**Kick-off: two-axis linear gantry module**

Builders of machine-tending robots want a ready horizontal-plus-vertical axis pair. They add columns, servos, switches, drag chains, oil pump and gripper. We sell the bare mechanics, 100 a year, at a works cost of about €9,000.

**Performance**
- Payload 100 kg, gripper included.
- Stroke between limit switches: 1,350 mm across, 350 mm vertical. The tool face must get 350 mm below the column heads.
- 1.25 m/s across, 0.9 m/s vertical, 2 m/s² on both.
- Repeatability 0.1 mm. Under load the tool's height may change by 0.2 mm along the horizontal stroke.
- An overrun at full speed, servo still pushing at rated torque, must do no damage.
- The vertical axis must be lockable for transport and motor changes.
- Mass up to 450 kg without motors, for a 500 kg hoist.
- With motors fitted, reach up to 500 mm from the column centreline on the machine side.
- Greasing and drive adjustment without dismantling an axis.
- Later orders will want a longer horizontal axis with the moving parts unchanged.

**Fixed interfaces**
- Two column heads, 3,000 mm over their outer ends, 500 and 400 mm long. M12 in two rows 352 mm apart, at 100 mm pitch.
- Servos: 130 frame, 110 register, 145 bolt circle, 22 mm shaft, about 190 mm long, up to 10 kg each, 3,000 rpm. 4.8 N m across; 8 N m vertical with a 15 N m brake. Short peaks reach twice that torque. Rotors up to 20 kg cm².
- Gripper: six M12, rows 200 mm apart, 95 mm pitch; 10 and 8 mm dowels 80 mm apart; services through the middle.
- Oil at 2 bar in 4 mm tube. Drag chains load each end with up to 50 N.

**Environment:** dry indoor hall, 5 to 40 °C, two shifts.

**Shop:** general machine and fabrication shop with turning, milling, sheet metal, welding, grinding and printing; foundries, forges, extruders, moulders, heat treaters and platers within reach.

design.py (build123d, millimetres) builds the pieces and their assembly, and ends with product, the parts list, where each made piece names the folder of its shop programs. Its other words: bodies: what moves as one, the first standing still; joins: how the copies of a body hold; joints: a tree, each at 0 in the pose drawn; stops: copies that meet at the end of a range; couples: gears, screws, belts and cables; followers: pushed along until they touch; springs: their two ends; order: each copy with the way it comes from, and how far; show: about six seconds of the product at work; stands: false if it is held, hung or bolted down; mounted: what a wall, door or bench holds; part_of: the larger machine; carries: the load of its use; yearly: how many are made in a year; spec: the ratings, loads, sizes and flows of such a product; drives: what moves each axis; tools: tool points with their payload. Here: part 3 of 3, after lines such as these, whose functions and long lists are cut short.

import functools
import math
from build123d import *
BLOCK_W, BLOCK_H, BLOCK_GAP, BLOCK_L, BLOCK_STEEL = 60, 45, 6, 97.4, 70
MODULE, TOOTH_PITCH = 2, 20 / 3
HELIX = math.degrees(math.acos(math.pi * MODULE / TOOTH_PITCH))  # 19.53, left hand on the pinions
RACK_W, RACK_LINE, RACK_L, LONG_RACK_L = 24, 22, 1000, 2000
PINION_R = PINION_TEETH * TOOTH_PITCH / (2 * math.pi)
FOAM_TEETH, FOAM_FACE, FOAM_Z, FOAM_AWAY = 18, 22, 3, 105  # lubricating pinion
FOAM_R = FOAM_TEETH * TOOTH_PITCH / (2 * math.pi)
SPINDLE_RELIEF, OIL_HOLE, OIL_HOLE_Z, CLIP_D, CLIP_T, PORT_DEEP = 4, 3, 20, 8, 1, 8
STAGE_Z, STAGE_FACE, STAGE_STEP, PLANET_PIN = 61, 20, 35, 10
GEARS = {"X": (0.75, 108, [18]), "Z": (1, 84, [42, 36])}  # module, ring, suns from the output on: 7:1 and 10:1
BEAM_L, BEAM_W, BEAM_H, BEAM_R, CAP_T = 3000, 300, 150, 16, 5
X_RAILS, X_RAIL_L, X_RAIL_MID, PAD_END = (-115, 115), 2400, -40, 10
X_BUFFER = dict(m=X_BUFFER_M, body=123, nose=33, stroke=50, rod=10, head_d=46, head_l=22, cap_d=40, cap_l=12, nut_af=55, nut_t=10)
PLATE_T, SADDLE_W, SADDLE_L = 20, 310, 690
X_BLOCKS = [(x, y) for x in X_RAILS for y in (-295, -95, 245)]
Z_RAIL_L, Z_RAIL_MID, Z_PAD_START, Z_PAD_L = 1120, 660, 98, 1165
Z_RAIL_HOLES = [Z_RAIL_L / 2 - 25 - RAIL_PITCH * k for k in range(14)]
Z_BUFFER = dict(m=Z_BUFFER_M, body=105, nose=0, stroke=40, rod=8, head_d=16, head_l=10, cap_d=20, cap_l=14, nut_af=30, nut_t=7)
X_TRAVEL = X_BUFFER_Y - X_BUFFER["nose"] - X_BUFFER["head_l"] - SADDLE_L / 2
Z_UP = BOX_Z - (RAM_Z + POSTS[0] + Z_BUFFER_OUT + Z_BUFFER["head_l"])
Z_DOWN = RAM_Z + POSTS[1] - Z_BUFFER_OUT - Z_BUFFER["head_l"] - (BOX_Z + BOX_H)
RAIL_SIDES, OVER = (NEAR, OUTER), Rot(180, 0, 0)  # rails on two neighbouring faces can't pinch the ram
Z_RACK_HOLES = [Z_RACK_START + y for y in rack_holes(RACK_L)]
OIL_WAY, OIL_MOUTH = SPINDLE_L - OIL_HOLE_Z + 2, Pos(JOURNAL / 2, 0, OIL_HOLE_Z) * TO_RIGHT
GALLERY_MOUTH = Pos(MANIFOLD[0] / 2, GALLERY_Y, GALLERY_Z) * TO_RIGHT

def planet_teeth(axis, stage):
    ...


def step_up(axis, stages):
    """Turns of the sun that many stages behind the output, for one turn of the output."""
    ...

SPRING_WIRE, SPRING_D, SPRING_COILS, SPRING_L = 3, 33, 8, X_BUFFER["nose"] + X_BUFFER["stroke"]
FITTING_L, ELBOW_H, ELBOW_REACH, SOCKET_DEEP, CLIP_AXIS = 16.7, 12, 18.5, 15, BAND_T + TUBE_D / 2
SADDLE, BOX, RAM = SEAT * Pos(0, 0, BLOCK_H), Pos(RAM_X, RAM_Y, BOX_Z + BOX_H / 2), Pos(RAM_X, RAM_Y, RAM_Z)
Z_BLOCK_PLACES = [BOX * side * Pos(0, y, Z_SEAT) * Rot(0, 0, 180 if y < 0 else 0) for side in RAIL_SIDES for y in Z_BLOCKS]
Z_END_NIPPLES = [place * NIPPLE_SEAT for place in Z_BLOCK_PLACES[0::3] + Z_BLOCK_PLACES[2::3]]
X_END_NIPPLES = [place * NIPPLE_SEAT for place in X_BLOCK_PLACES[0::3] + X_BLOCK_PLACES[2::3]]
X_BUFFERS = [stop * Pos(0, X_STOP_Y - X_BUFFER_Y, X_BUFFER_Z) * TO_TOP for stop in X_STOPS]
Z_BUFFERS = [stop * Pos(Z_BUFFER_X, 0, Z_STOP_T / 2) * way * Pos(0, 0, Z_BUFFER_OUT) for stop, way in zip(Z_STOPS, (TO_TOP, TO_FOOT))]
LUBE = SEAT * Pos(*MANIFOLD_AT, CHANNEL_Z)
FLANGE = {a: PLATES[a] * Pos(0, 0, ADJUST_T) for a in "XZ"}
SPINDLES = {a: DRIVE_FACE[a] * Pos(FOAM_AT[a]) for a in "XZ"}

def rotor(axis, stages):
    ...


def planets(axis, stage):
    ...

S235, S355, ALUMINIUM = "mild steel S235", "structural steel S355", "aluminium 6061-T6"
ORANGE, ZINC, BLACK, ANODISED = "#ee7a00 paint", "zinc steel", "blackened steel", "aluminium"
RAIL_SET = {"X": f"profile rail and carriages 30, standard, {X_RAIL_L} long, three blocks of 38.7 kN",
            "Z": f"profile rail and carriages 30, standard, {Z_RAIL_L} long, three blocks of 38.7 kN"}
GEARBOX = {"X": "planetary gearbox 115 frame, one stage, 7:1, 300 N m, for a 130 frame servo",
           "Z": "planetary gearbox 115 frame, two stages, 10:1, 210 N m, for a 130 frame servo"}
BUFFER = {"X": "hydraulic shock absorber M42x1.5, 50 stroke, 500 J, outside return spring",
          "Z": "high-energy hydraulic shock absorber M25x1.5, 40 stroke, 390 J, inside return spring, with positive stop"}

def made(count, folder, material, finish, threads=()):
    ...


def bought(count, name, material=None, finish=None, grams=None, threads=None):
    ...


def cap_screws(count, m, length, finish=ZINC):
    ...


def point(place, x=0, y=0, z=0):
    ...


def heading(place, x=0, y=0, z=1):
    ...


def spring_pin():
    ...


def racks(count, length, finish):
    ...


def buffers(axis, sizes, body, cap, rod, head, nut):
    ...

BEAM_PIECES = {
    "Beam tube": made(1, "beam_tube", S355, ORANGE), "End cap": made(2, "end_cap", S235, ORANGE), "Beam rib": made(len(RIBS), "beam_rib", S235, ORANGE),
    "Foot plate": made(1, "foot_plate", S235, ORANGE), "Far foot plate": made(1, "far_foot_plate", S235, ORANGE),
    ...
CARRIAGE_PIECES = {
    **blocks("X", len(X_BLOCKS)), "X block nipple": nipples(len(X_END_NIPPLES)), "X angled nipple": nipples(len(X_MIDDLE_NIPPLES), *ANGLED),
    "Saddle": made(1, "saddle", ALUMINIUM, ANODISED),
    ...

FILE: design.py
RAM_PIECES = {
    "Ram tube": made(1, "ram_tube", S355, ORANGE), "Z rail pad": made(len(RAIL_SIDES), "z_rail_pad", S235, "ground steel"), "Z rack pad": made(1, "z_rack_pad", S235, ORANGE),
    "Nut strip": made(10, "nut_strip", S235, ORANGE), "Buffer post": made(2, "buffer_post", S235, "bright steel"),
    "Z rail": bought(len(RAIL_SIDES), RAIL_SET["Z"], "bearing steel", "ground steel", round(4.47 * Z_RAIL_L)), "Z rail screw": cap_screws(len(RAIL_SIDES) * len(Z_RAIL_HOLES), 8, 25, BLACK),
    "Z rack": racks(1, RACK_L, BLACK), "Z rack screw": cap_screws(len(Z_RACK_HOLES), 6, 25, BLACK), "Z rack pin": spring_pin(),
    "Rail stop": made(2, "rail_stop", S235, BLACK), "Rail stop screw": cap_screws(4, 6, 45, BLACK),
    "Z buffer block": made(2, "z_buffer_block", ALUMINIUM, ANODISED), "Z buffer screw": cap_screws(8, 8, 40, BLACK), **buffers("Z", Z_BUFFER, 320, 12, 36, 12, 15),
    "Z flag": made(2, "z_flag", S235, ZINC), "Z flag screw": bought(4, "ISO10642 M5x25", finish=ZINC),
    "Foot lug": made(4, "foot_lug", ALUMINIUM, ANODISED), "Foot lug screw": cap_screws(16, 10, 20),
    "Tool plate": made(1, "tool_plate", ALUMINIUM, ANODISED), "Tool plate screw": cap_screws(8, 8, 25),
    "Head lug": made(2, "head_lug", ALUMINIUM, ANODISED), "Head lug screw": cap_screws(4, 10, 16),
    "Head plate": made(1, "head_plate", ALUMINIUM, ANODISED), "Head plate screw": cap_screws(4, 6, 20)}
PIECES = {**BEAM_PIECES, **CARRIAGE_PIECES, **RAM_PIECES}


def each(*names):
    return [f"{name}-{k + 1}" for name in names for k in range(PIECES[name][0])]


def share(name, k, of):
    """The k-th of so many equal shares of a piece's copies."""
    size = PIECES[name][0] // of
    return each(name)[k * size:(k + 1) * size]


# ---- Motion. Each range runs to where its buffer is pressed home. The controller's own limits slow the axes; the switches cut an overrun's drive.
# Their slots let each trip 18 mm or more before the buffer is touched, and at every setting the flag covers its switch up to the range's end.
bodies, couples = {}, []
joints = [{"name": "X", "type": "slide", "on": "beam", "moves": "carriage", "at": point(SADDLE), "axis": [0, 1, 0], "range": [-X_TRAVEL, X_TRAVEL]},
          {"name": "Z", "type": "slide", "on": "carriage", "moves": "ram", "at": point(BOX), "axis": [0, 0, 1], "range": [-Z_DOWN, Z_UP]}]


def turning(name, on, place, members, drive, ratio, between, unit=True):
    bodies[name] = members
    joints.append({"name": name, "type": "hinge", "on": on, "moves": name, "at": point(place), "axis": heading(place)})
    couples.append({"follows": name, "drive": drive, "ratio": ratio, "between": between, **({"unit": True} if unit else {})})


for n, a, sense in ((1, "X", -1), (2, "Z", 1)):  # on X the pinion travels, on Z the rack
    turning(f"{a} pinion", "carriage", FLANGE[a], [f"{name}-{n}" for name in ("Pinion", "Key", "Pinion washer", "Pinion screw")] + each(f"{a} output shaft", f"{a} bearing cone"),
            a, math.degrees(sense / PINION_R), [f"Pinion-{n}", f"{a} rack-1"], unit=False)
    turning(f"{a} foam pinion", "carriage", SPINDLES[a] * Pos(0, 0, OIL_HOLE_Z), [f"Foam pinion-{n}"],
            a, math.degrees(sense / FOAM_R), [f"Foam pinion-{n}", f"{a} rack-1"], unit=False)
    shafts = [(f"{a} pinion", each(f"{a} output shaft")), *[("Z middle carrier", ["Z middle carrier-1"])] * (a == "Z"),
              (f"{a} input", each(f"{a} input hub", f"{a} input bearing inner ring"))]
    for stage, ((carrier, carried), (sun, members)) in enumerate(zip(shafts, shafts[1:])):
        turning(sun, "carriage", FLANGE[a] * Pos(0, 0, STAGE_Z + (stage + 1) * STAGE_STEP), members, carrier, step_up(a, stage + 1) / step_up(a, stage), [members[0], carried[0]])
        for name, place in zip(each(f"{a} {('output', 'input')[stage]} planet"), planets(a, stage)):
            turning(name.replace("-", " "), carrier, place, [name], carrier, -GEARS[a][1] / planet_teeth(a, stage), [name, carried[0]])
PLUNGERS = [("near buffer", "beam", "X buffer head-1", X_BUFFERS[0], X_BUFFER, "Saddle-1"), ("far buffer", "beam", "X buffer head-2", X_BUFFERS[1], X_BUFFER, "Saddle-1"),
            ("lower buffer", "ram", "Z buffer head-1", Z_BUFFERS[0], Z_BUFFER, "Guide plate-1"), ("upper buffer", "ram", "Z buffer head-2", Z_BUFFERS[1], Z_BUFFER, "Guide plate-1")]
for name, on, plunger, place, sizes, _ in PLUNGERS:
    bodies[name] = [plunger, plunger.replace("head", "rod")]
    joints.append({"name": name, "type": "slide", "on": on, "moves": name, "at": point(place), "axis": heading(place), "range": [-sizes["stroke"], 0]})
moving = {name for members in bodies.values() for name in members}
links = {link: [name for name in each(*pieces) if name not in moving] for link, pieces in (("beam", BEAM_PIECES), ("carriage", CARRIAGE_PIECES), ("ram", RAM_PIECES))}

# ---- Order of assembly
ABOVE, BELOW, FRONT, BACK, RIGHT, LEFT = [0, 0, 1], [0, 0, -1], [0, -1, 0], [0, 1, 0], [1, 0, 0], [-1, 0, 0]


def put(names, way, travel=60):
    return {"put": [names] if isinstance(names, str) else names, "from": way, "travel": travel}


def from_sides(name, *ways, travel=60):
    return [put(share(name, k, len(ways)), way, travel) for k, way in enumerate(ways)]


def block_steps(axis, k, way, travel):
    """A block is slid on to its rail; a middle one takes its angled nipple first, which couldn't be turned over the rail."""
    block = [f"{axis} guide block-{k + 1}", f"{axis} block wiper-{2 * k + 1}", f"{axis} block wiper-{2 * k + 2}"]
    if k % 3 != 1:
        return [put(block, way, travel)]
    name, nipple = f"{axis} middle block {k // 3 + 1}", f"{axis} angled nipple-{k // 3 + 1}"
    return [{"group": name, "steps": [{"put": block}, put(nipple, BACK if axis == "X" else ABOVE, 20)]}, put(f"@{name}", way, travel)]


def oiler_steps(axis, n, out, back, clip_way):
    """Lid, spindle and foam pinion are joined on the bench; the pinion turns as it slides into the rack's slanted teeth."""
    lead = -round(FOAM_TEETH * TOOTH_PITCH / math.tan(math.radians(HELIX)), 1)
    return [{"group": f"{axis} oiler", "steps": [
                {"put": [f"Spindle lid-{n}"]}, put(f"Lube spindle-{n}", out, 90), put(f"Foam pinion-{n}", back), put(f"Spindle clip-{n}", clip_way, 30)]},
            {**put(f"@{axis} oiler", out, 80), "lead": lead, "at": point(SPINDLES[axis])},
            put(share("Lid screw", n - 1, 2), out, 30), put(f"Tube elbow-{n}", out)]


def drive_steps(axis, n, out, back, to_rack, travel, setting):
    """Gearbox, plate and pinion are joined on the bench, brought in clear of the rack, and slid into mesh."""
    unit = each(*[name for name, (_, entry) in PIECES.items() if entry.get("bought") == GEARBOX[axis]])
    return [{"group": f"{axis} drive", "steps": [
                {"put": [f"Adjusting plate-{n}"]}, put(unit, out, 90), put(share("Gearbox screw", n - 1, 2), back),
                put(f"Key-{n}", heading(rotor(axis, 0), 1, 0, 0), 20),
                put(f"Pinion-{n}", back, 80), put(f"Pinion washer-{n}", back), put(f"Pinion screw-{n}", back)]},
            {"put": [f"@{axis} drive"], "path": [[-5 * v for v in to_rack], [travel * v for v in out]]},
            *setting, put(share("Clamp washer", n - 1, 2), out, 20), put(share("Clamp screw", n - 1, 2), out, 45)]


def buffer_steps(axis, n, behind, way):
    """Lock nut, block and lock nut are run on to the buffer from its rear."""
    unit = [f"{name}-{n}" for name, (_, entry) in PIECES.items() if entry.get("bought") == BUFFER[axis]]
    run_on = [f"{axis} buffer nut-{2 * n - 1}", f"{axis} buffer block-{n}", f"{axis} buffer nut-{2 * n}"]
    return [{"group": f"{axis} buffer {n}", "steps": [{"put": unit}, *[put(name, behind, 140) for name in run_on]]}, put(f"@{axis} buffer {n}", way, 100)]


# After their last weld beam and ram leave to be stress relieved, milled, ground, drilled and painted; the steps run on without that break
order = [
    {"put": ["Beam tube-1"]},
    *from_sides("Beam rib", FRONT, BACK, travel=230), *from_sides("End cap", FRONT, BACK), put(each("Foot plate", "Far foot plate"), BELOW),
    put(each("X rail pad", "X rack pad"), ABOVE), put(each("Buffer pad"), ABOVE),
    put(each("X rail"), ABOVE), put(each("X rail screw"), ABOVE),
    put("X rack-1", ABOVE), put("X rack pin-1", ABOVE), put(each("X rack screw"), ABOVE),
    *[step for k in (2, 1, 0, 5, 4, 3) for step in block_steps("X", k, FRONT, X_RAIL_L / 2 - X_RAIL_MID + X_BLOCKS[k][1] + BLOCK_L)],
    *[put(name, heading(place), 20) for name, place in zip(each("X block nipple"), X_END_NIPPLES)],
    {"group": "saddle", "steps": [{"put": ["Saddle-1"]}, put([*each("Base dowel"), "Push pin-1"], ABOVE)]},
    put("@saddle", ABOVE), put(each("X block screw"), ABOVE), *oiler_steps("X", 1, ABOVE, BELOW, LEFT),
    {"group": "Z axis", "steps": [
        {"put": ["Ram tube-1"]}, *[put(name, BELOW, 110) for name in each("Nut strip")[:-2]], put(each("Nut strip")[-2:], ABOVE),
        put(each("Buffer post"), FRONT), *from_sides("Z rail pad", FRONT, RIGHT), put("Z rack pad-1", LEFT),
        *from_sides("Z rail", FRONT, RIGHT), *from_sides("Z rail screw", FRONT, RIGHT),
        put("Z rack-1", LEFT), put("Z rack pin-1", LEFT), put(each("Z rack screw"), LEFT),
        *[step for k in range(len(Z_BLOCK_PLACES)) for step in block_steps("Z", k, ABOVE, 1000)],
        *[put(name, heading(place), 20) for name, place in zip(each("Z block nipple"), Z_END_NIPPLES)],
        *from_sides("Guide plate", FRONT, BACK), put("Outer plate-1", RIGHT), *from_sides("Z block screw", FRONT, RIGHT), put(each("Outer plate screw"), RIGHT),
        put("Gearbox wall-1", LEFT), put(each("Gearbox wall screw"), LEFT), *oiler_steps("Z", 2, LEFT, RIGHT, BACK),
        put("Near cheek-1", FRONT), put("Far cheek-1", BACK), *from_sides("Cheek screw", FRONT, BACK),
        put("Bracket base-1", BELOW, 420), put(each("Box screw"), BELOW),
        put(each("Rail stop"), FRONT), put(each("Rail stop screw"), FRONT),
        *buffer_steps("Z", 1, BELOW, FRONT), *buffer_steps("Z", 2, ABOVE, FRONT), put(each("Z buffer screw"), FRONT)]},  # the ram has its stops before it is hoisted
    put("@Z axis", ABOVE, 500), put(each("Base screw"), ABOVE),
    *drive_steps("Z", 2, LEFT, RIGHT, FRONT, 350, [put("Z push screw-1", BACK), put("Z push nut-1", BACK)]),
    *drive_steps("X", 1, ABOVE, BELOW, RIGHT, 150, [put("Push screw-1", RIGHT, 30)]),
    put(each("Z flag"), FRONT), put(each("Z flag screw"), FRONT),
    *from_sides("Foot lug", FRONT, RIGHT, BACK, LEFT, travel=15), *from_sides("Foot lug screw", FRONT, RIGHT, BACK, LEFT),
    put("Tool plate-1", BELOW), put(each("Tool plate screw"), BELOW),
    *from_sides("Head lug", FRONT, BACK), *from_sides("Head lug screw", FRONT, BACK), put("Head plate-1", ABOVE), put(each("Head plate screw"), ABOVE),
    *buffer_steps("X", 1, FRONT, ABOVE), *buffer_steps("X", 2, BACK, ABOVE), put(each("X buffer screw"), ABOVE, 100),
    put(each("X switch bracket", "X flag"), RIGHT), put(each("X switch screw", "X flag screw"), RIGHT),
    *from_sides("Z switch bracket", ABOVE, BELOW), *from_sides("Z switch screw", ABOVE, BELOW),
    {"group": "chain arm", "steps": [{"put": ["Chain arm foot-1"]}, put("Chain arm-1", BACK)]}, put("@chain arm", BACK), put(each("Chain arm screw"), BACK),
    put("Lube manifold-1", ABOVE), put(each("Manifold screw"), ABOVE), put(each("Tube fitting"), BACK, 20), put("Inlet fitting-1", RIGHT),
    put(each("Tube clip"), ABOVE, 20), put(each("Tube clip screw"), ABOVE, 20), {"put": each("X oil tube", "Z oil tube"), "in_place": "threaded"}]

# ---- The product
# The buyer's cyclic oil pump feeds the manifold's inlet through the X chain.
# The module has no cable or supply rail: servo, brake, encoder, switch and earth leads come with the buyer's cabinet.
PAYLOAD = 100
product = {
    "name": "Two-axis rack gantry module",
    "yearly": 100,
    "pieces": {name: entry for name, (_, entry) in PIECES.items()},
    "bodies": {**links, **bodies},

    # MAG fillet welds: 3 mm and stitched along the pads, with no stitch beside a rail stop; all round the buffer posts, 5 mm,
    # but 3 mm on the side toward the rail stop, whose foot must seat on the tube. Their beads are left undrawn
    "joins": [*[[name, "Beam tube-1", "weld"]
                for name in each("End cap", "Beam rib", "Foot plate", "Far foot plate", "X rail pad", "X rack pad", "Buffer pad")],
              *[[name, "Ram tube-1", "weld"] for name in each("Z rail pad", "Z rack pad", "Buffer post", "Nut strip")],
              ["Chain arm-1", "Chain arm foot-1", "weld"],
              ["X rack pin-1", "Beam tube-1", "press"], ["Z rack pin-1", "Ram tube-1", "press"],
              *[[name, "Saddle-1", "press"] for name in each("Base dowel", "Push pin")],
              *[[f"{a} oil tube-1", f"{socket}-{n}", "clamp"] for n, a in enumerate("XZ", 1) for socket in ("Tube fitting", "Tube elbow")],  # by their collets
              *[[f"Spindle clip-{n}", f"Lube spindle-{n}", "snap"] for n in (1, 2)]],
    "joints": joints,
    # A bare axis pair, sold without motors. At 2 m/s2 with full payload X needs 610 N and Z 1850 N at the rack; servos of 4.8 and 8 N m
    # give 1020 and 2360 N, at 1.4 and 1.0 m/s. The loaded ram puts 5 N m on the Z motor, whose brake must hold 15 N m.
    "drives": [],
    "couples": couples,
    # The buffers take an overrun at full speed with full payload and the servo still pushing; rotor and brake may have up to 20 kg cm2.
    # The Z buffers' return springs are inside them
    "followers": [{"joint": name, "between": [plunger, striker], "toward": 1} for name, _, plunger, _, _, striker in PLUNGERS],
    "stops": [{"joint": joint, "at": end, "between": [striker, plunger]}
              for joint, end, (_, _, plunger, _, _, striker) in zip("XXZZ", (-X_TRAVEL, X_TRAVEL, Z_UP, -Z_DOWN), PLUNGERS)],
    "springs": [{"copy": spring, "from": ["beam", point(place)], "to": [name, point(place, z=SPRING_L)]}
                for spring, (name, _, _, place, _, _) in zip(each("X buffer spring"), PLUNGERS)],
    "tools": [{"on": "Tool plate-1", "at": point(RAM, z=-PLATE_T), "payload_kg": PAYLOAD}],
    "carries": [{"on": ["Tool plate-1"], "newtons": 9.81 * PAYLOAD}],
    "order": order,
    "show": [{"move": {"X": 700, "Z": 110}, "seconds": 1.2}, {"move": {"Z": -240}, "seconds": 0.9}, {"move": {"Z": 110}, "seconds": 0.9},
             {"move": {"X": -700}, "seconds": 1.8}, {"move": {"Z": -240}, "seconds": 0.9}, {"move": {"X": 0, "Z": 0}, "seconds": 1.3}],
    "stands": False,
    "mounted": each("Foot plate", "Far foot plate"),
    "part_of": "gantry robot, whose builder adds columns, servo motors (Z with brake), switches, drag chains, cyclic oil pump, gripper and guard fence",
    "spec": {"grams": 380000,
             "size": [None, BEAM_L, None],
             "loads": [{"joint": "X pinion", "newton_metres": 33}, {"joint": "Z pinion", "newton_metres": 75}],
             "flows": [{"of": "oil", "bar": 2, "in": point(LUBE * GALLERY_MOUTH, z=FITTING_L - 2), "out": point(SPINDLES[a] * OIL_MOUTH, z=-1), "bore": 2} for a in "XZ"]},
}
